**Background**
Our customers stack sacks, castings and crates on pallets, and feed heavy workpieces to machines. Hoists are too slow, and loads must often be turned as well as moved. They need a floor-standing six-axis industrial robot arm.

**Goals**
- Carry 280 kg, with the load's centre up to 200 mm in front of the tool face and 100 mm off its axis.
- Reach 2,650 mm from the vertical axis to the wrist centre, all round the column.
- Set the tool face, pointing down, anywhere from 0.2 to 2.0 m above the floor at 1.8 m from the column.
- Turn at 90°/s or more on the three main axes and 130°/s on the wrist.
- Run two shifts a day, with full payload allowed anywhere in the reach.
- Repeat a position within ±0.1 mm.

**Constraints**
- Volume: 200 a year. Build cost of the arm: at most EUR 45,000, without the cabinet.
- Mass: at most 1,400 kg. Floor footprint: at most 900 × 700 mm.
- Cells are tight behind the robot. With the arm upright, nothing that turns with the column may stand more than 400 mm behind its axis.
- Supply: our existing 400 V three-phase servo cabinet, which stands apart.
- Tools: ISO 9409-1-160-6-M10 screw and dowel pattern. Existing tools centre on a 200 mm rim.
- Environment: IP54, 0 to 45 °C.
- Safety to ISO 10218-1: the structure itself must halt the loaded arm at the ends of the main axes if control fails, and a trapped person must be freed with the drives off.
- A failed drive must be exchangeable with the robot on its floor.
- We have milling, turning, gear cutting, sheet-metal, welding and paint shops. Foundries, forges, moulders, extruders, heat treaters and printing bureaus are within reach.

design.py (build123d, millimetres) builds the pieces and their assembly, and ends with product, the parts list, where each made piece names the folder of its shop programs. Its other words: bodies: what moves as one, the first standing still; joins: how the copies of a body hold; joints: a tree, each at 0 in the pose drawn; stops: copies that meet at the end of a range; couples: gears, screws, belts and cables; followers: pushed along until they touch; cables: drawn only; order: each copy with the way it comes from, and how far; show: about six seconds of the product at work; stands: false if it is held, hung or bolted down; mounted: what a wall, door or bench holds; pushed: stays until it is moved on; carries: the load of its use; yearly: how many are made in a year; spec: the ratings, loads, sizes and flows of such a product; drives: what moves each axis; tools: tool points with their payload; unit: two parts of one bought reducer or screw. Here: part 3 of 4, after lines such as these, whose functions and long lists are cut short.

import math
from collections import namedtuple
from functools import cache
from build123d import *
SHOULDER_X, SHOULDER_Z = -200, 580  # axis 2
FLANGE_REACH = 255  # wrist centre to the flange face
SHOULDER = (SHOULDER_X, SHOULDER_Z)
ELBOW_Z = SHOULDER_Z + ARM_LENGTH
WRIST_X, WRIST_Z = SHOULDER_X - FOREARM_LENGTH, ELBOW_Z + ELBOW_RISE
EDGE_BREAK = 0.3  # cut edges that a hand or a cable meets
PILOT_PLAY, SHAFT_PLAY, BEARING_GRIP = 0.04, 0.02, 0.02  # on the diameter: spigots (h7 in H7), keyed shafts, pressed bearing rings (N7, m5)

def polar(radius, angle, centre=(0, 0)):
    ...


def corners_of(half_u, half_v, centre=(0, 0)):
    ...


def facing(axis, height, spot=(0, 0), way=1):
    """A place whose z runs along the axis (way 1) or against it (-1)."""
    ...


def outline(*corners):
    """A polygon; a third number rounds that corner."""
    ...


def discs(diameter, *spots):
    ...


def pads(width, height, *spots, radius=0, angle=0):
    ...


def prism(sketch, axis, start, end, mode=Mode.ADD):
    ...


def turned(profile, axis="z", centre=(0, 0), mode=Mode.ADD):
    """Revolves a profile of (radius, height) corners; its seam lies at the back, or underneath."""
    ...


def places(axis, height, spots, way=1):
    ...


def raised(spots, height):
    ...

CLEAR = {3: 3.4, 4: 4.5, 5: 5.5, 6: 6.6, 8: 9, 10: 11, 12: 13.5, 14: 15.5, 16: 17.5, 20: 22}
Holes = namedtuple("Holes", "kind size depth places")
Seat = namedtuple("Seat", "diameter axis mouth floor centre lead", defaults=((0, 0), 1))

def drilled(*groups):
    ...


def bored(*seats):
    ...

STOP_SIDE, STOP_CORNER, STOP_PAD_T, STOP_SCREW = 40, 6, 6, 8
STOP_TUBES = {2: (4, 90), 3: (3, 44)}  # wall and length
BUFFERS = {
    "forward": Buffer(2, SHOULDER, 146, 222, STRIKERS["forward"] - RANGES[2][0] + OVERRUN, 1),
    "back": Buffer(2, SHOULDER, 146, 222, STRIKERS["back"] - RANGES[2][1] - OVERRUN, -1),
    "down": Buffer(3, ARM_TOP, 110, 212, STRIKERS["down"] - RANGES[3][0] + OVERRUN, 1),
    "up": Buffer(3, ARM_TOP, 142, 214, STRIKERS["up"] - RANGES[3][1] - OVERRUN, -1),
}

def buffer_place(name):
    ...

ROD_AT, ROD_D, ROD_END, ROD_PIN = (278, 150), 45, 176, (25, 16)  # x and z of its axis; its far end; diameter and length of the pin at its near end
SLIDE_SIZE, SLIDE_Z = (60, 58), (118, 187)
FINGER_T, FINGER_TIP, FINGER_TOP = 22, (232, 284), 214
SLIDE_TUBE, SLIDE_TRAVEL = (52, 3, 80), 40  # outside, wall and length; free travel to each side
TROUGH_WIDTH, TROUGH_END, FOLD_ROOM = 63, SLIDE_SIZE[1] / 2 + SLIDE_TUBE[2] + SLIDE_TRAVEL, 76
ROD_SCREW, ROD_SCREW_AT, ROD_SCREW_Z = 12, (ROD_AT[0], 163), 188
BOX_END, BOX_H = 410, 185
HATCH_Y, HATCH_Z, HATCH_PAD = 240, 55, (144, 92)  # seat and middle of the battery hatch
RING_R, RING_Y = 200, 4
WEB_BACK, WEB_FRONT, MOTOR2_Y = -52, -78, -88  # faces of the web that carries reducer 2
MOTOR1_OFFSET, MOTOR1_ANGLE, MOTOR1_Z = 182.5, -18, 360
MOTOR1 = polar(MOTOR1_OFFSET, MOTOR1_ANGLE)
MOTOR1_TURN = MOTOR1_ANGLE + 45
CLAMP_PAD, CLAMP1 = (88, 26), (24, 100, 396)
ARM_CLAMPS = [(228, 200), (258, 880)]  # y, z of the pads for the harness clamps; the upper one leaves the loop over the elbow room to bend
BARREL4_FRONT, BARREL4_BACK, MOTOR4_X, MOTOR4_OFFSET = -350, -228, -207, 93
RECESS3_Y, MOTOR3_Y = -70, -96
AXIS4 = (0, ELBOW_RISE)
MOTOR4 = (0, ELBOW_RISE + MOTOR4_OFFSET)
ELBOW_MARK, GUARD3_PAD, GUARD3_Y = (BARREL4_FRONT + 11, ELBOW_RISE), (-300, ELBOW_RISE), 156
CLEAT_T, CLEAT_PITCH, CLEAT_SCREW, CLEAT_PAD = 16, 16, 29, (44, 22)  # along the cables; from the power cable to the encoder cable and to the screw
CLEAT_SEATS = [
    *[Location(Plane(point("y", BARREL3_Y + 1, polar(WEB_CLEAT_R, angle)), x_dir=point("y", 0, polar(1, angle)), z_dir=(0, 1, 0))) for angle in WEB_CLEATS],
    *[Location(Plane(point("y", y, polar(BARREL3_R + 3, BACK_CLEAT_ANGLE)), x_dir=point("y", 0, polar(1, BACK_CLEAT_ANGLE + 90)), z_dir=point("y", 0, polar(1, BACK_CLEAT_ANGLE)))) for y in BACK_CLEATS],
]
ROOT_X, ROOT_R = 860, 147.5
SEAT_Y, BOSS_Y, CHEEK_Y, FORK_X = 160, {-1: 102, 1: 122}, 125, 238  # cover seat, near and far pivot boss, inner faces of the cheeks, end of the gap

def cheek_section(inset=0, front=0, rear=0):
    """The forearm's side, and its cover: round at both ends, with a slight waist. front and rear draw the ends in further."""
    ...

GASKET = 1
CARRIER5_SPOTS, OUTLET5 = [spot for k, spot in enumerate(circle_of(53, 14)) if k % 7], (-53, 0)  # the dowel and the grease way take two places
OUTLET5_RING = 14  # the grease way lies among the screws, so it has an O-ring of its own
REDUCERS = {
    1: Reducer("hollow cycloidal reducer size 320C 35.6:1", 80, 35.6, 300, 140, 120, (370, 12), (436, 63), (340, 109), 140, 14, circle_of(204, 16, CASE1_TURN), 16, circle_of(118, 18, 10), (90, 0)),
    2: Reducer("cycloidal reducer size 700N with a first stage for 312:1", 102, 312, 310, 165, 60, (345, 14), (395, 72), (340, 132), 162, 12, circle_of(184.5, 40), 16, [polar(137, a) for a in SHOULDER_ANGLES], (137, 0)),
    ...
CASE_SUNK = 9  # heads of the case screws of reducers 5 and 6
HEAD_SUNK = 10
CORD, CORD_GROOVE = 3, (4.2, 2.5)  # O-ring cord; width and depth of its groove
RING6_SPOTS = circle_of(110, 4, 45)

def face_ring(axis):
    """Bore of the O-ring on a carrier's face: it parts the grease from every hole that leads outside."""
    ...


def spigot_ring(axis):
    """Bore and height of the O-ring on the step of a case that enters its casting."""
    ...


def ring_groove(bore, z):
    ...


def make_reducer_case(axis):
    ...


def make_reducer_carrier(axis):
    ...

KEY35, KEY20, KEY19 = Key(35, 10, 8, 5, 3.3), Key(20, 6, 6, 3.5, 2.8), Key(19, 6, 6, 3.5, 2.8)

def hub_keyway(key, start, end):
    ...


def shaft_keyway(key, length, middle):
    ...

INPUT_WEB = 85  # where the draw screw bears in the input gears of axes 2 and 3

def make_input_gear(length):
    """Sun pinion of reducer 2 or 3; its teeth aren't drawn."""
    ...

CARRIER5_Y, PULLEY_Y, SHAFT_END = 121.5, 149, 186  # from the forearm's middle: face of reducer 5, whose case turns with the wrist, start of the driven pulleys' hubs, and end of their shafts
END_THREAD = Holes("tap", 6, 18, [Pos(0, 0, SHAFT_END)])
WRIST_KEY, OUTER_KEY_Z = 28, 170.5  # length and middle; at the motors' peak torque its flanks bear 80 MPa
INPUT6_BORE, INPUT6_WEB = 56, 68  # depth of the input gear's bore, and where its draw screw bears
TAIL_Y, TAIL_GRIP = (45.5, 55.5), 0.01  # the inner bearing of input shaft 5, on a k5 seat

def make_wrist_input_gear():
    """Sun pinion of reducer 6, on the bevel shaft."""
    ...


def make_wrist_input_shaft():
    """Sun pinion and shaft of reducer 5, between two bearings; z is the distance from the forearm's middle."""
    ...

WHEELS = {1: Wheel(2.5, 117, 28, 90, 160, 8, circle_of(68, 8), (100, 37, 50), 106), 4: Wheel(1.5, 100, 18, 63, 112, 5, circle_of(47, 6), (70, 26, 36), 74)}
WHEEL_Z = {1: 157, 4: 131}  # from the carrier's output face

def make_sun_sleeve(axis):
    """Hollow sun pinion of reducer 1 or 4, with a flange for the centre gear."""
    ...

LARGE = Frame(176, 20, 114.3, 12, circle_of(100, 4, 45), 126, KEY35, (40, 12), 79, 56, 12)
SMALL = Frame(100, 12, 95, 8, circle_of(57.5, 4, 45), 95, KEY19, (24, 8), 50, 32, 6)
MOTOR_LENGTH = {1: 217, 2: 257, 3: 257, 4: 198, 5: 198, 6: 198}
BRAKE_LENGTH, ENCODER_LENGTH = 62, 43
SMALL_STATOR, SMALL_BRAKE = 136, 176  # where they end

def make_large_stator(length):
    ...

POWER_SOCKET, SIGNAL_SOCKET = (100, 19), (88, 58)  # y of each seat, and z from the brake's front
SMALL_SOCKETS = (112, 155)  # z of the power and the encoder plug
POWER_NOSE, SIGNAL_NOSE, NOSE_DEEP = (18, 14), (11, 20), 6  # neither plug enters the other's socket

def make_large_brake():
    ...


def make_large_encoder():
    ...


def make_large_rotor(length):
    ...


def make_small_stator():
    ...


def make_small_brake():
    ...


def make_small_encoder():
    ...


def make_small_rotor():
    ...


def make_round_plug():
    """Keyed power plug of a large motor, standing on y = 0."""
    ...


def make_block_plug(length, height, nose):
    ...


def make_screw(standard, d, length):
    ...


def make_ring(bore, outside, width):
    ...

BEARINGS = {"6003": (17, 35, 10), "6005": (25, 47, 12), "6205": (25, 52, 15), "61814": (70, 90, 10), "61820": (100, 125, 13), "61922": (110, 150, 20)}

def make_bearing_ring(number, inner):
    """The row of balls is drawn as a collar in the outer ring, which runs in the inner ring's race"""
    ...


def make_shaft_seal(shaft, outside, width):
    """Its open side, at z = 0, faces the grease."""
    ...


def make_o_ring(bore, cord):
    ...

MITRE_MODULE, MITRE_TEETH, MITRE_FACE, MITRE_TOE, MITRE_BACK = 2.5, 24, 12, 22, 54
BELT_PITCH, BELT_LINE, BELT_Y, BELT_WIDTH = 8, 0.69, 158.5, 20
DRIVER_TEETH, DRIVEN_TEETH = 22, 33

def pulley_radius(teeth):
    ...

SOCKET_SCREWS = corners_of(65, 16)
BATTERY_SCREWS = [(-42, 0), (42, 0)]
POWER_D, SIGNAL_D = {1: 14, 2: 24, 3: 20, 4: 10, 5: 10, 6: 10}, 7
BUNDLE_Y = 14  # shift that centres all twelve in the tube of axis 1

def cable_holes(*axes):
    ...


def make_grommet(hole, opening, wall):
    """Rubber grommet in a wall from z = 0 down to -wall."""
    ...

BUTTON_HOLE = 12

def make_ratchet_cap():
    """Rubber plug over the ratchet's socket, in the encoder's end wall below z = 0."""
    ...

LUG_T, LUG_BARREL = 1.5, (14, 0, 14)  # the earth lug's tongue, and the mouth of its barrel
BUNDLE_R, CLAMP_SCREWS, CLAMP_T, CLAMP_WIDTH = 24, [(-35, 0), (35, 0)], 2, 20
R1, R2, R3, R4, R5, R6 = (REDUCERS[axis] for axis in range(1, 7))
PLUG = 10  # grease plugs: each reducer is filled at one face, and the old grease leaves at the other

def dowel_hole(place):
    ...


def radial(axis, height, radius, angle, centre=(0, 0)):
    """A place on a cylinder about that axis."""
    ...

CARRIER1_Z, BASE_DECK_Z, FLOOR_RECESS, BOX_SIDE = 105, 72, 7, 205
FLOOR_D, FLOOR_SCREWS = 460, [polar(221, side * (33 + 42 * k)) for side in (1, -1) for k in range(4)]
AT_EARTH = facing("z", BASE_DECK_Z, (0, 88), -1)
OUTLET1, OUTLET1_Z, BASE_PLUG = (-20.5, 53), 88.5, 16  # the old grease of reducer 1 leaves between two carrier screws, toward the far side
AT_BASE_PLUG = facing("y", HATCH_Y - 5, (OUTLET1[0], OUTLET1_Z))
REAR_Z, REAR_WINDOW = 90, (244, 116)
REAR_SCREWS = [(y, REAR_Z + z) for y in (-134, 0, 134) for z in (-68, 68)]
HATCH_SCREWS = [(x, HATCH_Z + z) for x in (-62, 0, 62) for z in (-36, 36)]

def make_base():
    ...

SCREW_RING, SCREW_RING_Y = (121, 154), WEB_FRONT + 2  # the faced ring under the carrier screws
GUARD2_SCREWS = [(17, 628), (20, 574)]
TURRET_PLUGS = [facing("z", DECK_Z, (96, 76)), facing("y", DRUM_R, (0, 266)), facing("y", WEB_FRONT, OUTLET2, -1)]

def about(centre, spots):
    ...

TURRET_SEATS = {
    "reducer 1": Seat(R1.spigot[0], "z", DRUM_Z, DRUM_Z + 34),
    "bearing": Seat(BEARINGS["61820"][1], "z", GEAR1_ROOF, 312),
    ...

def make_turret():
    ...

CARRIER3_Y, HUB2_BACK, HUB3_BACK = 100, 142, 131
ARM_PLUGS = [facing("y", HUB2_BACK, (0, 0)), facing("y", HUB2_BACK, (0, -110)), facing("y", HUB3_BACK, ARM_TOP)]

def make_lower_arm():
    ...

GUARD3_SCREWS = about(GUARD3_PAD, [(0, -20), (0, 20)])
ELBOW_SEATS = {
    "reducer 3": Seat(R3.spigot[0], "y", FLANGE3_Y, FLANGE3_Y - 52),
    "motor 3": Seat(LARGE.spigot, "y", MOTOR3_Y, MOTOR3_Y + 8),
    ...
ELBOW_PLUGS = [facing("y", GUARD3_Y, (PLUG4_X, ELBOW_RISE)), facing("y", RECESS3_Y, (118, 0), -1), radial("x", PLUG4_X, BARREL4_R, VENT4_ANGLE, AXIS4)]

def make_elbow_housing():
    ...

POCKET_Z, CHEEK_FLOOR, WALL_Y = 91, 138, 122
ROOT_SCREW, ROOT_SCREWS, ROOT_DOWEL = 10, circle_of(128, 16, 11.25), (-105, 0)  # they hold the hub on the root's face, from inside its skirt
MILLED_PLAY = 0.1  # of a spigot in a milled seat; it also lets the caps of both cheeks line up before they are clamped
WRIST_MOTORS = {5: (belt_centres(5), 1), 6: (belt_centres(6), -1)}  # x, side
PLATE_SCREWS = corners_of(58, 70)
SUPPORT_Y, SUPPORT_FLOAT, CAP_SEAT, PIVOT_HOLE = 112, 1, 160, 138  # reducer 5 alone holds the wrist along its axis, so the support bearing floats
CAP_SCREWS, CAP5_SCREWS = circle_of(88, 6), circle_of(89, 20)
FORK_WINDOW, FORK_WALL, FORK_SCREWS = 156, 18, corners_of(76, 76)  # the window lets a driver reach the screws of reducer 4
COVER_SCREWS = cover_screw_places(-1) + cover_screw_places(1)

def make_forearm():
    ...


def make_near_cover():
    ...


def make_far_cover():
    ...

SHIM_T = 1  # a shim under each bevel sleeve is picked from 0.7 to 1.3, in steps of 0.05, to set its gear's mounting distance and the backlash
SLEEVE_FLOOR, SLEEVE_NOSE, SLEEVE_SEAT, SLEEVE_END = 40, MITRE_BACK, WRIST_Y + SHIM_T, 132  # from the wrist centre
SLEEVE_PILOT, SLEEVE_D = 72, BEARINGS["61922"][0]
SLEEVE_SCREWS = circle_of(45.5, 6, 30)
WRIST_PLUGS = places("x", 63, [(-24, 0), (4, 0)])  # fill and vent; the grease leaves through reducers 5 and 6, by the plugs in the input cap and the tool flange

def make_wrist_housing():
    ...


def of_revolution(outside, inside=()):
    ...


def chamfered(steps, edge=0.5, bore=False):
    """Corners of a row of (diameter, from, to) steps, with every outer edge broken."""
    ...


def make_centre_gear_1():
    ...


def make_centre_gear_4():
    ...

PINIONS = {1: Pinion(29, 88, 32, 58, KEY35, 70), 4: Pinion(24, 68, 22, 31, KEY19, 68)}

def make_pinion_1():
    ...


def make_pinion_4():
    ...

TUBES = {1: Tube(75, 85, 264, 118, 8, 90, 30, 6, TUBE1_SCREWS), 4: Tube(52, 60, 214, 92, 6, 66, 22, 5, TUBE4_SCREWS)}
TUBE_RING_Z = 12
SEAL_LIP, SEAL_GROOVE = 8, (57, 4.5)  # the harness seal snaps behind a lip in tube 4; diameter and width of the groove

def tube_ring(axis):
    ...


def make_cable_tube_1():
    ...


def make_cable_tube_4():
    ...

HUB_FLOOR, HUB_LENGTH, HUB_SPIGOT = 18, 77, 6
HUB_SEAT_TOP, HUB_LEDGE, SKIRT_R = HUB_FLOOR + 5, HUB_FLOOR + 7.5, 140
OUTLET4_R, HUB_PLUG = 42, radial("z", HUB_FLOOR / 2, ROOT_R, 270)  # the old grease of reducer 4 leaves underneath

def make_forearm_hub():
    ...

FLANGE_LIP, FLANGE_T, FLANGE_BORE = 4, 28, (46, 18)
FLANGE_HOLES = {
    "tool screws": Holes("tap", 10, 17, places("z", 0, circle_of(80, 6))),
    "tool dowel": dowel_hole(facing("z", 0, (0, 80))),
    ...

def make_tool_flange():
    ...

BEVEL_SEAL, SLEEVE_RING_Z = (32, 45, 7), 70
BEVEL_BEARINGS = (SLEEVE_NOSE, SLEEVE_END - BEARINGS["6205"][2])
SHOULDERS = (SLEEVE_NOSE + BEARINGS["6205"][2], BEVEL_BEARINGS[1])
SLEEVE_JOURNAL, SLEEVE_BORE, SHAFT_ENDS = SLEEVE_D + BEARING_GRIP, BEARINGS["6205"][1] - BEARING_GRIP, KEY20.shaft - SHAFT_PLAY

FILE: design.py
SLEEVE_PROFILE = (chamfered([(SLEEVE_PILOT - PILOT_PLAY, SLEEVE_NOSE, SLEEVE_SEAT), (SLEEVE_JOURNAL, SLEEVE_SEAT, SLEEVE_END)]),
                  chamfered([(SLEEVE_BORE, SLEEVE_NOSE, SHOULDERS[0]), (BEVEL_SEAL[1], *SHOULDERS), (SLEEVE_BORE, SHOULDERS[1], SLEEVE_END)], bore=True))
SLEEVE_RING = SLEEVE_PILOT - 2 * CORD_GROOVE[1]
SLEEVE_HOLES = {"screws": Holes("drill", CLEAR[8], SLEEVE_END - SLEEVE_SEAT, places("z", SLEEVE_END, SLEEVE_SCREWS)), "heads": Holes("counterbore", 14, 9, places("z", SLEEVE_END, SLEEVE_SCREWS))}
SHAFT_PROFILE = chamfered([(SHAFT_ENDS, MITRE_TOE + 1, MITRE_BACK + 0.5), (25, MITRE_BACK + 0.5, SHOULDERS[0]), (BEVEL_SEAL[0], *SHOULDERS), (25, SHOULDERS[1], SLEEVE_END - 0.5), (SHAFT_ENDS, SLEEVE_END - 0.5, SHAFT_END)])
SHAFT_KEYS = (38.5, OUTER_KEY_Z)  # middles
SEAL_TRACK = (SHOULDERS[1] - 15, SHOULDERS[1] - 1)  # hardened and ground under the seal's lip, to DIN 3760
SHAFT_HOLES = {"outer screw": END_THREAD, "inner screw": Holes("tap", 6, 18, [facing("z", MITRE_TOE + 1, way=-1)])}

def make_bevel_sleeve():
    with BuildPart() as sleeve:
        of_revolution(*SLEEVE_PROFILE)
        ring_groove(SLEEVE_RING, SLEEVE_RING_Z)
        drilled(*SLEEVE_HOLES.values())
    return sleeve.part


def make_bevel_shaft():
    with BuildPart() as shaft:
        of_revolution(SHAFT_PROFILE)
        for middle in SHAFT_KEYS:
            shaft_keyway(KEY20, WRIST_KEY, middle)
        drilled(*SHAFT_HOLES.values())
    return shaft.part


SPACER_PROFILE = chamfered([(30, SLEEVE_END, PULLEY_Y)]), chamfered([(20.2, SLEEVE_END, PULLEY_Y)], bore=True)


def make_pulley_spacer():
    with BuildPart() as spacer:
        of_revolution(*SPACER_PROFILE)
    return spacer.part


# Caps on the cheeks; z is the distance from the forearm's middle.
CAP_T = 6
CAP_FACE, CAP5_PILOT = CHEEK_FLOOR + CAP_T, CARRIER5_Y - 5
INPUT_BEARING_Y, INPUT_SEAL = PULLEY_Y - BEARINGS["6005"][2], (30, 40, 5)
# The input bearing locates input shaft 5 both ways: it lies between the cap's shoulder and a circlip DIN 472 47 x 1.75
Circlip = namedtuple("Circlip", "groove groove_width thick back offset lug hole lug_angle")
CIRCLIP = Circlip(49.5, 1.85, 1.75, 4.4, 1, 6, 2.5, 24)
CAP5_END = PULLEY_Y + 6
# The input cap centres the carrier of reducer 5, and leads its torque into the far cheek.
INPUT_CAP_PROFILE = (chamfered([(CAP_SEAT - MILLED_PLAY, CAP5_PILOT, CHEEK_FLOOR), (194, CHEEK_FLOOR, CAP_FACE), (62, CAP_FACE, CAP5_END)]),
                     chamfered([(R5.carrier, CAP5_PILOT, CARRIER5_Y), (INPUT_SEAL[1], CARRIER5_Y, INPUT_BEARING_Y), (BEARINGS["6005"][1] - BEARING_GRIP, INPUT_BEARING_Y, CAP5_END)], bore=True))
INPUT_CAP_HOLES = {
    "screws": Holes("drill", CLEAR[8], CAP_T, places("z", CAP_FACE, CAP5_SCREWS)),
    "carrier screws": Holes("drill", CLEAR[R5.out_m], CAP_FACE - CARRIER5_Y, places("z", CAP_FACE, R5.out_spots)),
    "carrier dowel": dowel_hole(facing("z", CARRIER5_Y, R5.dowel, -1)),
    "grease plug": Holes("tap through", PLUG, CAP_FACE - CARRIER5_Y, [facing("z", CAP_FACE, OUTLET5)]),
}
# The bearing cap gives the support bearing a steel seat (H7) in the aluminium cheek.
BEARING_CAP_PROFILE = (chamfered([(CAP_SEAT - MILLED_PLAY, SUPPORT_Y, CHEEK_FLOOR), (190, CHEEK_FLOOR, CAP_FACE)]),
                       chamfered([(BEARINGS["61922"][1], SUPPORT_Y, SLEEVE_END + SUPPORT_FLOAT), (PIVOT_HOLE, SLEEVE_END + SUPPORT_FLOAT, CAP_FACE)], bore=True))
BEARING_CAP_HOLES = {"screws": Holes("drill", CLEAR[6], CAP_T, places("z", CAP_FACE, CAP_SCREWS))}


def make_input_cap():
    with BuildPart() as cap:
        of_revolution(*INPUT_CAP_PROFILE)
        prism(discs(CIRCLIP.groove), "z", PULLEY_Y, PULLEY_Y + CIRCLIP.groove_width, Mode.SUBTRACT)
        drilled(*INPUT_CAP_HOLES.values())
    return cap.part


def make_circlip():
    """As it lies in its groove."""
    rim, sides = CIRCLIP.groove / 2, (-CIRCLIP.lug_angle, CIRCLIP.lug_angle)
    with BuildPart() as clip:
        with BuildSketch():
            Circle(rim)
            with Locations((CIRCLIP.offset, 0)):
                Circle(rim - CIRCLIP.back + CIRCLIP.offset, mode=Mode.SUBTRACT)
            Polygon((0, 0), *[polar(2 * rim, angle) for angle in sides], align=None, mode=Mode.SUBTRACT)
            with Locations(*[polar(rim - CIRCLIP.lug / 2 - EDGE_BREAK, angle) for angle in sides]):
                Circle(CIRCLIP.lug / 2)
                Circle(CIRCLIP.hole / 2, mode=Mode.SUBTRACT)
        extrude(amount=CIRCLIP.thick)
    return clip.part


def make_bearing_cap():
    with BuildPart() as cap:
        of_revolution(*BEARING_CAP_PROFILE)
        drilled(*BEARING_CAP_HOLES.values())
    return cap.part


# Pulleys; z is the distance from the forearm's middle. Their rims guide the belt from opposite sides.
PULLEY_END, DRIVER_WASHER, DRIVEN_WASHER = 182, WALL_Y + SMALL.shaft + 1, SHAFT_END + 1
DRIVER_FACE, DRIVEN_FACE = (BELT_Y - 0.5, PULLEY_END), (BELT_Y - 1.5, BELT_Y + BELT_WIDTH + 0.5)
DRIVER_HUB = WALL_Y + SMALL.collar[1]
DRIVER_PROFILE = (chamfered([(36, DRIVER_HUB, DRIVER_FACE[0] - 3), (64, DRIVER_FACE[0] - 3, DRIVER_FACE[0]), (2 * pulley_radius(DRIVER_TEETH), *DRIVER_FACE)]),
                  chamfered([(KEY19.shaft, DRIVER_HUB, DRIVER_WASHER), (30, DRIVER_WASHER, PULLEY_END)], bore=True))
DRIVEN_PROFILE = (chamfered([(30, PULLEY_Y, DRIVEN_FACE[0]), (2 * pulley_radius(DRIVEN_TEETH), *DRIVEN_FACE), (92, DRIVEN_FACE[1], PULLEY_END), (38, PULLEY_END, DRIVEN_WASHER)]),
                  chamfered([(KEY20.shaft, PULLEY_Y, DRIVEN_WASHER)], bore=True))
# Grooves to ISO 13050, profile H8M: depth, root radius, flare of the flanks, tip radius.
Groove = namedtuple("Groove", "deep root flare tip")
GROOVES = {DRIVER_TEETH: Groove(3.54, 2.675, 11.3, 0.874), DRIVEN_TEETH: Groove(3.6, 2.63, 7, 1.02)}


def groove_side(teeth, inset=0):
    """Half a groove on the +x axis, drawn in by the inset: its bottom, both ends of its flank, and where its tip runs into the rim."""
    (deep, root, flare, tip), rim = GROOVES[teeth], pulley_radius(teeth)
    centre, along, out = Vector(rim - deep + root, 0), Vector(polar(1, flare)), Vector(polar(1, flare + 90))
    foot = centre + out * (root + tip)
    corner = foot + along * (math.sqrt((rim - tip) ** 2 - foot.dot(out) ** 2) - foot.dot(along))
    return centre - Vector(root - inset, 0), centre + out * (root - inset), corner - out * (tip + inset), corner + corner.normalized() * (tip + inset)


def belt_grooves(teeth):
    bottom, low, high, land = groove_side(teeth)
    with BuildSketch() as groove:
        with BuildLine():
            side = [RadiusArc(bottom, low, GROOVES[teeth].root), Line(low, high), RadiusArc(high, land, -GROOVES[teeth].tip), Polyline(land, land * 1.05, (1.05 * land.X, 0))]
            mirror(side, Plane.XZ)
        make_face()
    with BuildSketch() as grooves:
        with PolarLocations(0, teeth):
            add(groove.sketch)
    return grooves.sketch


def make_motor_pulley():
    with BuildPart() as pulley:
        of_revolution(*DRIVER_PROFILE)
        prism(belt_grooves(DRIVER_TEETH), "z", *DRIVER_FACE, Mode.SUBTRACT)
        hub_keyway(KEY19, DRIVER_HUB, DRIVER_WASHER)
    return pulley.part


def make_driven_pulley():
    with BuildPart() as pulley:
        of_revolution(*DRIVEN_PROFILE)
        prism(belt_grooves(DRIVEN_TEETH), "z", *DRIVEN_FACE, Mode.SUBTRACT)
        hub_keyway(KEY20, PULLEY_Y, DRIVEN_WASHER)
    return pulley.part


# ---------------------------------------------------------------- sheet pieces, flat on z = 0
def plate(shape, thickness, *cutouts, holes=()):
    with BuildPart() as piece:
        prism(shape, "z", 0, thickness)
        for cutout in cutouts:
            prism(cutout, "z", 0, thickness, Mode.SUBTRACT)
        drilled(*holes)
    return piece.part


HATCH_T, REAR_T, MOTOR_PLATE_T, THIN = 3, 4, 8, 2
MOTOR_PLATE_HOLES = {"motor screws": Holes("tap through", SMALL.screw, MOTOR_PLATE_T, places("z", MOTOR_PLATE_T, SMALL.spots))}


def make_motor_plate():
    """It is drawn back in its slots to tension the belt."""
    return plate(pads(156, 168, radius=10), MOTOR_PLATE_T, discs(SMALL.spigot + 0.4), pads(19, CLEAR[8], *PLATE_SCREWS, radius=4.4), holes=MOTOR_PLATE_HOLES.values())


# Gaskets close to 1 mm: solid rubber under the stiff plates, closed-cell foam under the thin ones and the covers.
RUBBER_CUT, FOAM_CUT = 1.2, 1.5
WASHERS = {5: (5.3, 10, 1), 8: (8.4, 16, 1.6)}  # ISO 7089; those of size 5 are held in the foam, for the screws to clamp on
WASHER_HOLE = 9.7
FLOOR_PLATE_D, FORK_PLATE = FLOOR_D - 2, (172, 172)


def make_floor_plate():
    return plate(discs(FLOOR_PLATE_D), THIN, discs(CLEAR[5], *FLOOR_SCREWS))


def make_floor_gasket():
    return plate(discs(FLOOR_PLATE_D), FOAM_CUT, discs(WASHER_HOLE, *FLOOR_SCREWS), discs(424))


def make_fork_plate():
    return plate(pads(*FORK_PLATE, radius=10), THIN, discs(CLEAR[5], *FORK_SCREWS))


def make_fork_gasket():
    return plate(pads(*FORK_PLATE, radius=10), FOAM_CUT, discs(WASHER_HOLE, *FORK_SCREWS), discs(FORK_WINDOW))


REAR_SIZE = (288, 154)
REAR_SPOTS = [(y, z - REAR_Z) for y, z in REAR_SCREWS]
SOCKETS = [(44, -28), (44, 28)]  # power, signal
BOARD_AT, BOARD_SIZE, BOARD_T, BOARD_GAP = (-74, 0), (84, 104), 1.6, 8
BOARD_SCREWS = corners_of(37, 47)
BOARD_PLUGS = [(0, 43), (0, -43)]  # 24 V in; brake pairs out
BUTTONS = [(x, y) for y in (26, 0, -26) for x in (-13, 13)]
BEZEL_SCREWS = corners_of(24, 39)
REAR_HOLES = {
    "socket screws": Holes("tap through", 4, REAR_T, places("z", REAR_T, [spot for socket in SOCKETS for spot in about(socket, SOCKET_SCREWS)])),
    "bezel screws": Holes("tap through", 4, REAR_T, places("z", REAR_T, about(BOARD_AT, BEZEL_SCREWS))),
    "standoffs": Holes("ream through", 4.2, REAR_T, places("z", REAR_T, about(BOARD_AT, BOARD_SCREWS))),
}


def make_rear_plate():
    return plate(pads(*REAR_SIZE, radius=8), REAR_T, discs(CLEAR[6], *REAR_SPOTS), pads(108, 34, *SOCKETS, radius=2), discs(BUTTON_HOLE, *about(BOARD_AT, BUTTONS)), holes=REAR_HOLES.values())


def make_rear_gasket():
    return plate(pads(*REAR_SIZE, radius=8), RUBBER_CUT, discs(CLEAR[6], *REAR_SPOTS), pads(*REAR_WINDOW, radius=14))


def make_button_bezel():
    """The brake release buttons lie sunk in its holes, so that nothing leans on them."""
    return plate(pads(60, 90, radius=5), REAR_T, discs(CLEAR[4], *BEZEL_SCREWS), discs(17, *BUTTONS))


def make_brake_board():
    return plate(pads(*BOARD_SIZE, radius=3), BOARD_T, discs(3.2, *BOARD_SCREWS))


HATCH_SIZE, HATCH_SPOTS = (140, 88), [(x, z - HATCH_Z) for x, z in HATCH_SCREWS]
HATCH_HOLES = {"battery screws": Holes("tap through", 3, HATCH_T, places("z", HATCH_T, BATTERY_SCREWS))}


def make_battery_hatch():
    return plate(pads(*HATCH_SIZE, radius=3), HATCH_T, discs(CLEAR[4], *HATCH_SPOTS), holes=HATCH_HOLES.values())


def make_hatch_gasket():
    return plate(pads(*HATCH_SIZE, radius=3), RUBBER_CUT, discs(CLEAR[4], *HATCH_SPOTS), pads(104, 52, radius=8))


def make_cover_gasket():
    return plate(cheek_section(1), FOAM_CUT, cheek_section(11))


WRIST_POWER, WRIST_SIGNAL = {5: (-12, 0), 6: (12, 0)}, {5: (-7, 13), 6: (7, 13)}  # the cables' places in the harness seal


def make_harness_seal():
    """Snaps into the cable tube of axis 4, whose bore squeezes it by a tenth onto the wrist motors' cables."""
    return make_grommet(TUBES[4].bore + 3, discs(POWER_D[5], *WRIST_POWER.values()) + discs(SIGNAL_D, *WRIST_SIGNAL.values()), SEAL_LIP)


@cache
def make_clamp_bush():
    """A saddle squeezes it onto the eight cables that pass."""
    return plate(discs(2 * BUNDLE_R + 3), CLAMP_WIDTH, cable_holes(3, 4, 5, 6))


def make_sleeve_shim():
    return plate(discs(SLEEVE_D - 2), SHIM_T, discs(SLEEVE_PILOT + 0.5), discs(CLEAR[8], *SLEEVE_SCREWS))


CLEAT_FOOT, CLEAT_GRIP, CLEAT_SLEEVE, CLEAT_COLLAR = 12, 0.3, 9, (12, 1)
CLEAT_CABLES = {True: (0, POWER_D[3] / 2), False: (CLEAT_PITCH, SIGNAL_D / 2)}  # the middles of the power and the encoder cable
CLEAT_HOLES = {"sleeve": Holes("drill", CLEAT_SLEEVE, CLEAT_FOOT, [facing("y", CLEAT_FOOT, (CLEAT_SCREW, CLEAT_T / 2))])}


def make_lead_cleat():
    """It stands on y = 0, and its screw draws it down onto both cables of motor 3."""
    r, end = POWER_D[3] / 2 + 4, CLEAT_SCREW + 8
    with BuildSketch() as shape:
        add(outline((-r, 0), (end, 0), (end, CLEAT_FOOT, 2), (r + 7, CLEAT_FOOT, 3), (r, 2 * r - 4, 12), (-r, 2 * r - 4, 13)))
        for u, v in CLEAT_CABLES.values():
            add(discs(2 * v, (u, v - CLEAT_GRIP)) + pads(2 * v, 2 * (v - CLEAT_GRIP), (u, 0)), mode=Mode.SUBTRACT)
    return plate(shape.sketch, CLEAT_T, holes=CLEAT_HOLES.values())


def make_cleat_sleeve():
    bore, knurl, collar, top = CLEAR[6] / 2, (CLEAT_SLEEVE + 0.05) / 2, CLEAT_COLLAR[0] / 2, CLEAT_FOOT + CLEAT_COLLAR[1]
    with BuildPart() as sleeve:
        turned([(bore, 0), (knurl - 0.3, 0), (knurl, 0.5), (knurl, CLEAT_FOOT), (collar, CLEAT_FOOT), (collar, top), (bore, top)])
    return sleeve.part


RING6_HOLES = {"screws": Holes("drill", CLEAR[3], THIN, places("z", THIN, RING6_SPOTS)), "heads": Holes("countersink", 6.7, 0, places("z", THIN, RING6_SPOTS))}


def make_wrist_ring():
    """Covers the screws of reducer 6."""
    return plate(discs(R6.flange[0]), THIN, discs(201), holes=RING6_HOLES.values())


GUARD_T, BEND_R = 6, 10


def make_shoulder_guard():
    """Shields the screw heads of reducer 2 from the rear; drawn in the turret's (x, z)."""
    with BuildSketch() as leaf:
        add(outline((-150, 770), (-131, 790, 8), (17, 696, 30), (37, 655, 10), (37, 545, 10), (-40, 545), (-100, 600)))
        add(discs(2 * RING_R - 4, SHOULDER), mode=Mode.SUBTRACT)
        fillet(leaf.vertices().sort_by_distance((*SHOULDER, 0))[:2], 3)
    return plate(leaf.sketch, GUARD_T, discs(CLEAR[8], *GUARD2_SCREWS))


GUARD3_WEB, GUARD3_LEAF, GUARD3_Z = -346, 313, (120, 262)  # outer faces of its web and leaf; the web's ends
GUARD3_FOOT, GUARD3_NECK, GUARD3_RELIEF = (-288, 188), 185, 36  # the foot's far corner; the leaf's upper edge; notches beside the bends
CLAMP3 = facing("y", GUARD3_LEAF - GUARD_T, (-75, 115), -1) * Rot(0, 0, 30)
GUARD3_HOLES = {"clamp screws": Holes("tap through", 6, GUARD_T, [CLAMP3 * Pos(*spot) for spot in CLAMP_SCREWS])}


def elbow_guard_leaf():
    """In the elbow's (x, z)."""
    edge = GUARD3_WEB + BEND_R + GUARD_T
    with BuildSketch() as leaf:
        add(outline((edge, GUARD3_NECK), (edge, GUARD3_Z[0]), (edge + 12, GUARD3_Z[0]), (-274, 18, 60), (-228, -6, 100), (-158, -31, 200), (-90, -66, 60), (-10, -66, 40), (-10, 140, 40), (-70, GUARD3_NECK, 40)))
    return leaf.sketch


def is_smooth(edge, part):
    first, second = (face.normal_at(edge @ 0.5) for face in part.faces() if edge in face.edges())
    return first.get_angle(second) < 1


def make_elbow_guard():
    web, edge, outer = GUARD3_WEB + GUARD_T, GUARD3_WEB + BEND_R + GUARD_T, BEND_R + GUARD_T
    with BuildPart() as guard:
        prism(outline((GUARD3_FOOT[0], GUARD3_Y), (GUARD3_WEB, GUARD3_Y, outer), (GUARD3_WEB, GUARD3_LEAF, outer), (edge + 1, GUARD3_LEAF), (edge + 1, GUARD3_LEAF - GUARD_T),
                      (web, GUARD3_LEAF - GUARD_T, BEND_R), (web, GUARD3_Y + GUARD_T, BEND_R), (GUARD3_FOOT[0], GUARD3_Y + GUARD_T)), "z", *GUARD3_Z)
        prism(pads(200, 100, (-300, GUARD3_FOOT[1] - 50)), "y", GUARD3_Y - 1, GUARD3_Y + GUARD3_RELIEF, Mode.SUBTRACT)
        prism(pads(200, 100, (-300, GUARD3_NECK + 50)), "y", GUARD3_LEAF - GUARD3_RELIEF, GUARD3_LEAF + 1, Mode.SUBTRACT)
        prism(elbow_guard_leaf(), "y", GUARD3_LEAF - GUARD_T, GUARD3_LEAF)
        chamfer(guard.edges().filter_by(lambda edge: edge.length > GUARD_T + 1 and not is_smooth(edge, guard.part)), EDGE_BREAK)  # the harness passes these edges
        prism(discs(CLEAR[8], *GUARD3_SCREWS), "y", GUARD3_Y, GUARD3_Y + GUARD_T, Mode.SUBTRACT)
        drilled(*GUARD3_HOLES.values())
    return guard.part


# ---------------------------------------------------------------- end stops
STOP_PAD_HOLES = {"screw": Holes("drill", CLEAR[STOP_SCREW], STOP_PAD_T, [Pos(0, 0, STOP_PAD_T)]), "head": Holes("countersink", 2.24 * STOP_SCREW, 0, [Pos(0, 0, STOP_PAD_T)])}


@cache
def make_stop_pad():
    return plate(pads(STOP_SIDE, STOP_SIDE, radius=STOP_CORNER), STOP_PAD_T, holes=STOP_PAD_HOLES.values())


def stop_tube(axis):
    wall, length = STOP_TUBES[axis]
    return plate(pads(STOP_SIDE, STOP_SIDE, radius=STOP_CORNER), length, pads(STOP_SIDE - 2 * wall, STOP_SIDE - 2 * wall, radius=STOP_CORNER - wall))


def make_shoulder_stop_tube():
    return stop_tube(2)


def make_elbow_stop_tube():
    return stop_tube(3)


SLIDE_TUBE_HOLES = {"starters": Holes("drill", 8, 2 * SLIDE_TUBE[1], [radial("z", SLIDE_TUBE[2] - 12, SLIDE_TUBE[0] / 2, angle) for angle in range(0, 360, 90)])}


def make_slide_tube():
    """Four holes start the first fold, so that it takes no more force than the others"""
    outside, wall, length = SLIDE_TUBE
    return plate(discs(outside), length, discs(outside - 2 * wall), holes=SLIDE_TUBE_HOLES.values())


def slide_outline():
    """In the base's (x, z): the hub, and over it the finger, which reaches in toward the turret."""
    (inner, outer), (low, high) = (ROD_AT[0] + way * SLIDE_SIZE[0] / 2 for way in (-1, 1)), SLIDE_Z
    return outline((inner, low, 8), (outer, low, 8), (outer, FINGER_TOP, 12), (FINGER_TIP[0], FINGER_TOP, 3), (FINGER_TIP[0], high + 7, 3), (inner, high + 3, 11))


SLIDE_BORE = Seat(ROD_D, "y", SLIDE_SIZE[1] / 2, -SLIDE_SIZE[1] / 2 - 1, ROD_AT, 0.5)


def make_stop_slide():
    """The lug meets both faces of the finger, at the hub's near end."""
    half = SLIDE_SIZE[1] / 2
    with BuildPart() as slide:
        prism(slide_outline(), "y", -half, half)
        prism(outline((220, SLIDE_Z[1]), (FINGER_TIP[1], SLIDE_Z[1], 6), (FINGER_TIP[1], 230), (220, 230)), "y", FINGER_T - half, half, Mode.SUBTRACT)
        bored(SLIDE_BORE)
    return slide.part


ROD_PROFILE = chamfered([(ROD_PIN[0] - 0.2, -TROUGH_END - ROD_PIN[1], 1 - TROUGH_END), (ROD_D - 0.2, 1 - TROUGH_END, ROD_END)], 1)
ROD_HOLES = {"screw": Holes("tap", ROD_SCREW, 28, [facing("y", (ROD_D - 0.2) / 2, (0, ROD_SCREW_AT[1]))])}


def make_stop_rod():
    """Of quenched and tempered bar, greased."""
    with BuildPart() as rod:
        of_revolution(ROD_PROFILE)
        drilled(*ROD_HOLES.values())
    return rod.part


# ---------------------------------------------------------------- where everything sits
AT_ARM, AT_ELBOW, AT_WRIST = Pos(SHOULDER_X, 0, SHOULDER_Z), Pos(SHOULDER_X, 0, ELBOW_Z), Pos(WRIST_X, 0, WRIST_Z)
FLIP = Rot(180, 0, 0)
FAR, NEAR, FRONT = AT_WRIST * facing("y", 0), AT_WRIST * facing("y", 0, way=-1), AT_WRIST * facing("x", 0, way=-1)  # outward from the wrist centre
AT_REDUCER = {
    1: Pos(0, 0, CARRIER1_Z),
    2: facing("y", WEB_BACK, SHOULDER),
    3: AT_ELBOW * facing("y", CARRIER3_Y, way=-1),
    4: AT_WRIST * facing("x", ROOT_X + HUB_FLOOR),
    5: FAR * Pos(0, 0, CARRIER5_Y) * FLIP,
    6: AT_WRIST * facing("x", FLANGE_T - FLANGE_REACH),
}
AT_MOTOR = {
    1: Pos(*MOTOR1, MOTOR1_Z) * Rot(0, 0, MOTOR1_TURN),
    2: facing("y", MOTOR2_Y, SHOULDER, -1) * Rot(0, 0, -90),
    3: AT_ELBOW * facing("y", MOTOR3_Y, way=-1),
    4: AT_ELBOW * facing("x", MOTOR4_X, MOTOR4),
    **{axis: AT_WRIST * facing("y", side * WALL_Y, (x, 0), -side) * Rot(0, 0, -90) for axis, (x, side) in WRIST_MOTORS.items()},
}
FRAME = {axis: LARGE if axis <= 3 else SMALL for axis in AT_MOTOR}
AT_ROTOR = {axis: AT_MOTOR[axis] * Rot(0, 0, {1: -45, 4: 180 / PINIONS[4].teeth}.get(axis, 90)) for axis in AT_MOTOR}  # turned into mesh
AT_COLLAR = {axis: AT_ROTOR[axis] * FLIP * Pos(0, 0, FRAME[axis].collar[1]) for axis in AT_MOTOR}  # what the shaft carries starts here
AT_BRAKE = {axis: AT_MOTOR[axis] * Pos(0, 0, MOTOR_LENGTH[axis] - ENCODER_LENGTH - BRAKE_LENGTH if axis <= 3 else SMALL_STATOR) for axis in AT_MOTOR}
AT_ENCODER = {axis: AT_MOTOR[axis] * Pos(0, 0, MOTOR_LENGTH[axis] - ENCODER_LENGTH if axis <= 3 else SMALL_BRAKE) for axis in AT_MOTOR}
AT_POWER_PLUG = {axis: AT_BRAKE[axis] * Pos(0, *POWER_SOCKET) if axis <= 3 else AT_MOTOR[axis] * Pos(0, SMALL.side / 2, SMALL_SOCKETS[0]) for axis in AT_MOTOR}
AT_SIGNAL_PLUG = {axis: AT_BRAKE[axis] * Pos(0, *SIGNAL_SOCKET) if axis <= 3 else AT_MOTOR[axis] * Pos(0, SMALL.side / 2, SMALL_SOCKETS[1]) for axis in AT_MOTOR}
AT_WHEEL = {1: AT_REDUCER[1] * Pos(0, 0, WHEEL_Z[1]) * Rot(0, 0, MOTOR1_ANGLE), 4: AT_REDUCER[4] * Pos(0, 0, WHEEL_Z[4])}
AT_TUBE = {1: Pos(0, 0, BASE_DECK_Z), 4: AT_WRIST * facing("x", ROOT_X - HUB_SPIGOT)}
AT_HUB, AT_FLANGE = AT_WRIST * facing("x", ROOT_X), FRONT * Pos(0, 0, FLANGE_REACH)
AT_BEVEL = [NEAR, FRONT * Rot(0, 0, 180 / MITRE_TEETH)]
AT_BELT_SIDE = {5: FAR, 6: NEAR}
AT_MOTOR_PULLEY = {axis: AT_COLLAR[axis] * Pos(0, 0, -DRIVER_HUB) for axis in WRIST_MOTORS}
AT_MOTOR_PLATE = {axis: AT_BELT_SIDE[axis] * Pos(WRIST_MOTORS[axis][0], 0, WALL_Y) for axis in WRIST_MOTORS}
AT_RING6 = AT_REDUCER[6] * Pos(0, 0, R6.nose[1]) * FLIP
AT_REAR, AT_HATCH = facing("x", BOX_END + GASKET, (0, REAR_Z)), facing("y", -HATCH_Y - GASKET, (0, HATCH_Z), -1)
AT_BOARD = AT_REAR * Pos(*BOARD_AT, -BOARD_GAP - BOARD_T)
AT_BATTERY = AT_HATCH * FLIP
AT_STOPS = [buffer_place(name) if buffer.centre == SHOULDER else AT_ARM * buffer_place(name) for name, buffer in BUFFERS.items()]
AT_STOP_PADS = [place * Pos(0, 0, STOP_TUBES[buffer.axis][1]) for place, buffer in zip(AT_STOPS, BUFFERS.values())]
AT_ROD, AT_SLIDE_TUBES = facing("y", 0, ROD_AT) * Rot(0, 0, 180), [facing("y", way * SLIDE_SIZE[1] / 2, ROD_AT, way) for way in (-1, 1)]
AT_CLEATS = [AT_ELBOW * seat * Rot(90, 0, 0) * Pos(0, 0, -CLEAT_T / 2) for seat in CLEAT_SEATS]
CLEAT_SLEEVES = [AT_ELBOW * seat * Pos(CLEAT_SCREW, 0) for seat in CLEAT_SEATS]
AT_FORK_PLATE, AT_FLOOR_PLATE = AT_WRIST * facing("x", FORK_X - GASKET, way=-1), Pos(0, 0, FLOOR_RECESS - GASKET - THIN)
AT_CLAMPS = [Pos(*CLAMP1), *[AT_ARM * facing("y", y, (0, z)) for y, z in ARM_CLAMPS], AT_ELBOW * CLAMP3]


def beside(trunk, u, v):
    """The trunk's corners, moved to a cable's place in the bundle. The trunk starts along -x, with u upward."""
    spots, offset, out = [Vector(spot) for _, spot in trunk], Vector(0, v, u), []
    ways = [(b - a).normalized() for a, b in zip(spots, spots[1:])]
    for (body, _), spot, before, after in zip(trunk, spots, ways[:1] + ways, ways + ways[-1:]):
        mitre = (before + after).normalized()
        out.append((body, spot + offset - before * (offset.dot(mitre) / before.dot(mitre))))
        offset -= mitre * 2 * offset.dot(mitre)
    return out


def at(place, x, y, z):
    return (place * Pos(x, y, z)).position


def through_clamp(body, k, before, after):
    return [(body, at(AT_CLAMPS[k], 0, y, BUNDLE_R)) for y in (before, after)]


# The middle line of the harness. A corner without a body is a free loop.
TRUNK = [
    ("base", (235, BUNDLE_Y, 38)), ("base", (0, BUNDLE_Y, 28)), ("turret", (0, BUNDLE_Y, CLAMP1[2] + BUNDLE_R)), *through_clamp("turret", 0, -13, 215), (None, (-160, 380, 520)),
    *through_clamp("lower arm", 1, 70, -70), ("lower arm", (SHOULDER_X, 186, 1000)), ("lower arm", (SHOULDER_X, 186, 1254)), *through_clamp("lower arm", 2, 75, -60),
    (None, (SHOULDER_X + 70, 280, ELBOW_Z - 10)), *through_clamp("elbow", 3, -60, 127), ("elbow", (SHOULDER_X - 140, 140, WRIST_Z)), ("elbow", (SHOULDER_X - 140, 0, WRIST_Z)),
    ("forearm", (WRIST_X + 830, 0, WRIST_Z)),
]
CLAMPED_AT = (3, 6, 10, 13)  # the corner before each clamp


def in_bundle(corner, origin):
    """A place on the trunk after that corner, turned as the bundle lies there."""
    u, v = (beside(TRUNK, *slot)[corner][1] - Vector(TRUNK[corner][1]) for slot in ((1, 0), (0, 1)))
    way = (Vector(TRUNK[corner + 1][1]) - Vector(TRUNK[corner][1])).normalized()
    return Location(Plane(origin, x_dir=u - way * u.dot(way), z_dir=way * u.cross(v).dot(way)))


AT_BUSHES = [in_bundle(corner, at(clamp, 0, 0, BUNDLE_R)) * Pos(0, 0, -CLAMP_WIDTH / 2) for corner, clamp in zip(CLAMPED_AT, AT_CLAMPS)]
AT_HARNESS_SEAL = in_bundle(len(TRUNK) - 2, at(AT_TUBE[4], 0, 0, -TUBES[4].thick))


def on(place, spots, height):
    return [place * spot for spot in places("z", height, spots)]


def under(place, spots, height):
    return [place * spot for spot in places("z", height, spots, -1)]


def case_screws(axis, sunk=0):
    return under(AT_REDUCER[axis], REDUCERS[axis].case_spots, REDUCERS[axis].flange[1] + sunk)


def carrier_screws(axis, grip):
    return under(AT_REDUCER[axis], REDUCERS[axis].out_spots, -grip)


def through_screws(axis):
    return on(AT_REDUCER[axis], REDUCERS[axis].out_spots, REDUCERS[axis].length - HEAD_SUNK)


def motor_screws(*axes):
    return [spot for axis in axes for spot in on(AT_MOTOR[axis], FRAME[axis].spots, FRAME[axis].flange)]

def squeezed(cut):
    """How far a gasket of that thickness reaches into each of its faces."""
    return (cut - GASKET) / 2


WASHER_T = 3
PLATE_WASHERS = [spot for place in AT_MOTOR_PLATE.values() for spot in on(place, PLATE_SCREWS, MOTOR_PLATE_T)]
GASKET_WASHERS = on(AT_FLOOR_PLATE, FLOOR_SCREWS, THIN) + on(AT_FORK_PLATE, FORK_SCREWS, -GASKET)
END_WASHERS = [  # pinion 4, motor pulleys, driven pulleys, mitre gears
    AT_COLLAR[4] * Pos(0, 0, PINIONS[4].washer),
    *raised(AT_MOTOR_PULLEY.values(), DRIVER_WASHER),
    *raised([FAR, NEAR], DRIVEN_WASHER),
    *[place * facing("z", MITRE_TOE, way=-1) for place in AT_BEVEL],
]
# Screws: standard, thread, length, and the place of each head. Those in the reducers, the input cap and the stop rod are of class 12.9, the others 8.8.
SCREWS = {
    "Case 1 screw": ("ISO4762", R1.case_m, 70, case_screws(1)),
    "Carrier 1 screw": ("ISO4762", R1.out_m, 60, carrier_screws(1, CARRIER1_Z - BASE_DECK_Z)),
    "Case 2 screw": ("ISO4762", R2.case_m, 80, case_screws(2)),
    "Carrier 2 screw": ("ISO4762", R2.out_m, 50, carrier_screws(2, WEB_BACK - SCREW_RING_Y)),
    "Case 3 screw": ("ISO4762", R3.case_m, 60, case_screws(3)),
    "Carrier 3 screw": ("ISO4762", R3.out_m, 55, carrier_screws(3, HUB3_BACK - CARRIER3_Y - 2)),
    "Case 4 screw": ("ISO4762", R4.case_m, 35, case_screws(4)),
    "Carrier 4 screw": ("ISO4762", R4.out_m, 40, carrier_screws(4, HUB_FLOOR)),
    "Hub screw": ("ISO4762", ROOT_SCREW, 45, on(AT_HUB, ROOT_SCREWS, HUB_SEAT_TOP)),
    "Case 5 screw": ("ISO4762", R5.case_m, 25, case_screws(5, CASE_SUNK)),
    "Carrier 5 screw": ("ISO4762", R5.out_m, 40, carrier_screws(5, CAP_FACE - CARRIER5_Y)),
    "Input cap screw": ("ISO4762", 8, 20, on(FAR, CAP5_SCREWS, CAP_FACE)),
    "Case 6 screw": ("ISO4762", R6.case_m, 60, case_screws(6, CASE_SUNK)),
    "Carrier 6 screw": ("ISO4762", R6.out_m, 90, through_screws(6)),
    "Large motor screw": ("ISO4762", LARGE.screw, 40, motor_screws(1, 2, 3)),
    "Motor 4 screw": ("ISO4762", SMALL.screw, 25, motor_screws(4)),
    "Wrist motor screw": ("ISO4762", SMALL.screw, 20, motor_screws(5, 6)),
    "Motor plate screw": ("ISO4762", 8, 25, raised(PLATE_WASHERS, WASHERS[8][2])),
    "Centre gear 1 screw": ("ISO4762", 8, 30, on(AT_WHEEL[1], WHEELS[1].spots, WHEELS[1].width - 9)),
    "Centre gear 4 screw": ("ISO4762", 5, 20, on(AT_WHEEL[4], WHEELS[4].spots, WHEELS[4].width - 6)),
    "Tube 1 screw": ("ISO4762", 6, 20, under(AT_TUBE[1], TUBES[1].spots, -TUBES[1].thick)),
    "Tube 4 screw": ("ISO4762", 5, 16, under(AT_TUBE[4], TUBES[4].spots, -TUBES[4].thick)),
    "Pinion 1 screw": ("ISO4762", 12, 35, [AT_COLLAR[1] * Pos(0, 0, PINIONS[1].washer + 5)]),
    "Input gear screw": ("ISO4762", 12, 45, raised([AT_COLLAR[2], AT_COLLAR[3]], INPUT_WEB)),
    "Pinion 4 screw": ("ISO4762", 6, 45, raised(END_WASHERS[:1], WASHER_T)),
    "End screw": ("ISO4762", 6, 20, raised(END_WASHERS[1:], WASHER_T)),
    "Input gear 6 screw": ("ISO4762", 6, 30, [AT_BEVEL[1] * Pos(0, 0, SLEEVE_END + INPUT6_WEB)]),
    "Sleeve screw": ("ISO4762", 8, 40, on(NEAR, SLEEVE_SCREWS, SLEEVE_END - 9) + on(FRONT, SLEEVE_SCREWS, SLEEVE_END - 9)),
    "Bearing cap screw": ("ISO4762", 6, 16, on(NEAR, CAP_SCREWS, CAP_FACE)),
    "Wrist ring screw": ("ISO10642", 3, 8, on(AT_RING6, RING6_SPOTS, THIN)),
    "Cover screw": ("ISO10642", 5, 30, [AT_WRIST * spot for spot in COVER_SCREWS]),
    "Shoulder stop screw": ("ISO10642", STOP_SCREW, 110, raised(AT_STOP_PADS[:2], STOP_PAD_T)),
    "Elbow stop screw": ("ISO10642", STOP_SCREW, 65, raised(AT_STOP_PADS[2:], STOP_PAD_T)),
    "Stop rod screw": ("ISO4762", ROD_SCREW, 40, [facing("z", ROD_SCREW_Z, ROD_SCREW_AT)]),
    "Cleat screw": ("ISO7380", 6, 20, raised(CLEAT_SLEEVES, CLEAT_FOOT + CLEAT_COLLAR[1])),
    "Guard screw": ("ISO7380", 8, 20, places("y", RING_Y + GUARD_T, GUARD2_SCREWS) + [AT_ELBOW * spot for spot in places("y", GUARD3_Y + GUARD_T, GUARD3_SCREWS)]),
    "Clamp screw": ("ISO7380", 6, 8, [spot for place in AT_CLAMPS for spot in on(place, CLAMP_SCREWS, CLAMP_T)]),
    "Fork plate screw": ("ISO7380", 5, 12, on(AT_FORK_PLATE, FORK_SCREWS, THIN)),
    "Floor plate screw": ("ISO7380", 5, 12, under(AT_FLOOR_PLATE, FLOOR_SCREWS, 0)),
    "Rear plate screw": ("ISO7380", 6, 16, on(AT_REAR, REAR_SPOTS, REAR_T)),
    "Hatch screw": ("ISO7380", 4, 10, on(AT_HATCH, HATCH_SPOTS, HATCH_T)),
    "Socket screw": ("ISO4762", 4, 8, [spot for socket in SOCKETS for spot in on(AT_REAR, about(socket, SOCKET_SCREWS), REAR_T + 4)]),
    "Bezel screw": ("ISO7380", 4, 8, on(AT_REAR, about(BOARD_AT, BEZEL_SCREWS), 2 * REAR_T)),
    "Board screw": ("ISO4762", 3, 6, under(AT_BOARD, BOARD_SCREWS, 0)),
    "Battery screw": ("ISO4762", 3, 6, on(AT_BATTERY, BATTERY_SCREWS, 3)),
    "Earth screw": ("ISO4762", 6, 12, raised([AT_EARTH], LUG_T)),
    "Grease plug": ("ISO4026", PLUG, 10, [*TURRET_PLUGS, *[AT_ARM * spot for spot in ARM_PLUGS], *[AT_ELBOW * spot for spot in ELBOW_PLUGS], AT_HUB * HUB_PLUG]),
    "Base plug": ("ISO4026", BASE_PLUG, 16, [AT_BASE_PLUG]),
    "Wrist plug": ("ISO4026", PLUG, 10, [*[AT_WRIST * spot for spot in WRIST_PLUGS], FAR * INPUT_CAP_HOLES["grease plug"].places[0], AT_FLANGE * FLANGE_HOLES["grease plug"].places[0]]),
}
# O-rings: bore, cord, and the places of their middle planes.
FACE_SINK, CORNER_CORD = CORD_GROOVE[1] - CORD / 2, 1.5
O_RINGS = {
    **{f"Carrier {axis} O-ring": (face_ring(axis), CORD, [AT_REDUCER[axis] * Pos(0, 0, FACE_SINK)]) for axis in REDUCERS},
    **{f"Case {axis} O-ring": (spigot_ring(axis)[0], CORD, [AT_REDUCER[axis] * Pos(0, 0, spigot_ring(axis)[1])]) for axis in REDUCERS},
    **{f"Tube {axis} O-ring": (tube_ring(axis), CORD, [AT_TUBE[axis] * Pos(0, 0, TUBE_RING_Z)]) for axis in TUBES},
    "Outlet 5 O-ring": (OUTLET5_RING, CORD, [AT_REDUCER[5] * Pos(*OUTLET5, FACE_SINK)]),
    "Motor O-ring": (LARGE.ring, CORD, [AT_MOTOR[axis] * Pos(0, 0, FACE_SINK) for axis in (1, 2, 3)]),
    "Motor 4 O-ring": (SMALL.ring, CORNER_CORD, [AT_MOTOR[4] * Pos(0, 0, -CORNER_CORD / 2)]),
    "Sleeve O-ring": (SLEEVE_RING, CORD, [NEAR * Pos(0, 0, SLEEVE_RING_Z)]),
}
# Ball bearings: number, whether it is sealed and greased for life, and the places of their low faces.
# Those of the centre gears and the tail bearing are pressed on their shafts at the bench, and slide into H7 seats.
# The input bearing and the pulley bearing lie in the dry belt rooms. The three bevel bearings are open, since the wrist's grease passes through them.
BALL_BEARINGS = {
    "Centre gear 1 bearing": ("61820", True, [AT_WHEEL[1] * Pos(0, 0, WHEELS[1].hub[1])]),
    "Centre gear 4 bearing": ("61814", True, [AT_WHEEL[4] * Pos(0, 0, WHEELS[4].hub[1])]),
    "Input bearing": ("6005", True, [FAR * Pos(0, 0, INPUT_BEARING_Y)]),
    "Tail bearing": ("6003", False, [FAR * Pos(0, 0, TAIL_Y[0])]),
    "Support bearing": ("61922", True, [NEAR * Pos(0, 0, SUPPORT_Y)]),
    "Pulley bearing": ("6205", True, [NEAR * Pos(0, 0, BEVEL_BEARINGS[1])]),
    "Bevel bearing": ("6205", False, [NEAR * Pos(0, 0, BEVEL_BEARINGS[0]), *[AT_BEVEL[1] * Pos(0, 0, z) for z in BEVEL_BEARINGS]]),
}


def copies(piece, spots):
    return [spot * piece for spot in spots]


def screws(name):
    standard, thread, length, spots = SCREWS[name]
    return copies(make_screw(standard, thread, length), spots)


def o_rings(name):
    return copies(make_o_ring(*O_RINGS[name][:2]), O_RINGS[name][2])


def rings(name, inner):
    return copies(make_bearing_ring(BALL_BEARINGS[name][0], inner), BALL_BEARINGS[name][2])


def dowel_places():
    """In the face of each carrier; the last clocks the forearm on its hub."""
    return [AT_REDUCER[axis] * Pos(*REDUCERS[axis].dowel) for axis in REDUCERS] + [AT_HUB * facing("z", 0, ROOT_DOWEL, -1)]


if __name__ == "__main__":
    assembly = Compound(children=[
        Location() * make_base(),  # Base-1
        Location() * make_turret(),  # Turret-1
        AT_ARM * make_lower_arm(),  # Lower arm-1
        AT_ELBOW * make_elbow_housing(),  # Elbow housing-1
        AT_HUB * make_forearm_hub(),  # Forearm hub-1
        AT_WRIST * make_forearm(),  # Forearm-1
        AT_WRIST * make_near_cover(),  # Near cover-1
        AT_WRIST * make_far_cover(),  # Far cover-1
        AT_WRIST * make_wrist_housing(),  # Wrist housing-1
        AT_RING6 * make_wrist_ring(),  # Wrist ring-1
        AT_FLANGE * make_tool_flange(),  # Tool flange-1
        AT_REDUCER[1] * make_reducer_case(1),  # Reducer 1 case-1
        AT_REDUCER[1] * make_reducer_carrier(1),  # Reducer 1 carrier-1
        AT_WHEEL[1] * make_sun_sleeve(1),  # Reducer 1 sun sleeve-1
        AT_REDUCER[2] * make_reducer_case(2),  # Reducer 2 case-1
        AT_REDUCER[2] * make_reducer_carrier(2),  # Reducer 2 carrier-1
        AT_COLLAR[2] * make_input_gear(189),  # Reducer 2 input gear-1
        AT_REDUCER[3] * make_reducer_case(3),  # Reducer 3 case-1
        AT_REDUCER[3] * make_reducer_carrier(3),  # Reducer 3 carrier-1
        AT_COLLAR[3] * make_input_gear(178),  # Reducer 3 input gear-1
        AT_REDUCER[4] * make_reducer_case(4),  # Reducer 4 case-1
        AT_REDUCER[4] * make_reducer_carrier(4),  # Reducer 4 carrier-1
        AT_WHEEL[4] * make_sun_sleeve(4),  # Reducer 4 sun sleeve-1
        AT_REDUCER[5] * make_reducer_case(5),  # Reducer 5 case-1
        AT_REDUCER[5] * make_reducer_carrier(5),  # Reducer 5 carrier-1
        FAR * make_wrist_input_shaft(),  # Reducer 5 input shaft-1
        AT_REDUCER[6] * make_reducer_case(6),  # Reducer 6 case-1
        AT_REDUCER[6] * make_reducer_carrier(6),  # Reducer 6 carrier-1
        AT_BEVEL[1] * Pos(0, 0, SLEEVE_END) * make_wrist_input_gear(),  # Reducer 6 input gear-1
        AT_MOTOR[1] * make_large_stator(MOTOR_LENGTH[1]),  # Motor 1 stator-1
        AT_ROTOR[1] * make_large_rotor(MOTOR_LENGTH[1]),  # Motor 1 rotor-1
        AT_BRAKE[1] * make_large_brake(),  # Motor 1 brake-1
        AT_ENCODER[1] * make_large_encoder(),  # Motor 1 encoder-1
        AT_MOTOR[2] * make_large_stator(MOTOR_LENGTH[2]),  # Motor 2 stator-1
        AT_ROTOR[2] * make_large_rotor(MOTOR_LENGTH[2]),  # Motor 2 rotor-1
        AT_BRAKE[2] * make_large_brake(),  # Motor 2 brake-1
        AT_ENCODER[2] * make_large_encoder(),  # Motor 2 encoder-1
        AT_MOTOR[3] * make_large_stator(MOTOR_LENGTH[3]),  # Motor 3 stator-1
        AT_ROTOR[3] * make_large_rotor(MOTOR_LENGTH[3]),  # Motor 3 rotor-1
        AT_BRAKE[3] * make_large_brake(),  # Motor 3 brake-1
        AT_ENCODER[3] * make_large_encoder(),  # Motor 3 encoder-1
        AT_MOTOR[4] * make_small_stator(),  # Motor 4 stator-1
        AT_ROTOR[4] * make_small_rotor(),  # Motor 4 rotor-1
        AT_BRAKE[4] * make_small_brake(),  # Motor 4 brake-1
        AT_ENCODER[4] * make_small_encoder(),  # Motor 4 encoder-1
        AT_MOTOR[5] * make_small_stator(),  # Motor 5 stator-1
        AT_ROTOR[5] * make_small_rotor(),  # Motor 5 rotor-1
        AT_BRAKE[5] * make_small_brake(),  # Motor 5 brake-1
        AT_ENCODER[5] * make_small_encoder(),  # Motor 5 encoder-1
        AT_MOTOR[6] * make_small_stator(),  # Motor 6 stator-1
        AT_ROTOR[6] * make_small_rotor(),  # Motor 6 rotor-1
        AT_BRAKE[6] * make_small_brake(),  # Motor 6 brake-1
        AT_ENCODER[6] * make_small_encoder(),  # Motor 6 encoder-1
        *copies(make_ratchet_cap(), raised([AT_ENCODER[n] for n in (1, 2, 3)], ENCODER_LENGTH)),  # Ratchet cap
        *copies(make_round_plug(), [AT_POWER_PLUG[n] for n in (1, 2, 3)]),  # Power plug
        *copies(make_block_plug(26, 13, SIGNAL_NOSE), [AT_SIGNAL_PLUG[n] for n in (1, 2, 3)]),  # Encoder plug
        *copies(make_block_plug(38, 21, POWER_NOSE), [AT_POWER_PLUG[n] for n in (4, 5, 6)]),  # Small power plug
        *copies(make_block_plug(38, 21, SIGNAL_NOSE), [AT_SIGNAL_PLUG[n] for n in (4, 5, 6)]),  # Small encoder plug
        AT_WHEEL[1] * make_centre_gear_1(),  # Centre gear 1-1
        AT_COLLAR[1] * make_pinion_1(),  # Pinion 1-1
        AT_TUBE[1] * make_cable_tube_1(),  # Cable tube 1-1
        AT_WHEEL[4] * make_centre_gear_4(),  # Centre gear 4-1
        AT_COLLAR[4] * make_pinion_4(),  # Pinion 4-1
        AT_TUBE[4] * make_cable_tube_4(),  # Cable tube 4-1
        Pos(0, 0, TURRET_SEATS["seal"].floor - 12) * make_shaft_seal(85, 110, 12),  # Axis 1 seal-1
        AT_ELBOW * facing("x", ELBOW_SEATS["seal"].floor - 8, AXIS4) * make_shaft_seal(60, 80, 8),  # Axis 4 seal-1
        FAR * Pos(0, 0, INPUT_BEARING_Y - INPUT_SEAL[2] - 0.5) * make_shaft_seal(*INPUT_SEAL),  # Axis 5 seal-1
        NEAR * Pos(0, 0, SHOULDERS[1] - 9) * make_shaft_seal(*BEVEL_SEAL),  # Axis 6 seal-1
        *copies(make_ring(*WASHERS[8]), PLATE_WASHERS),  # Motor plate washer
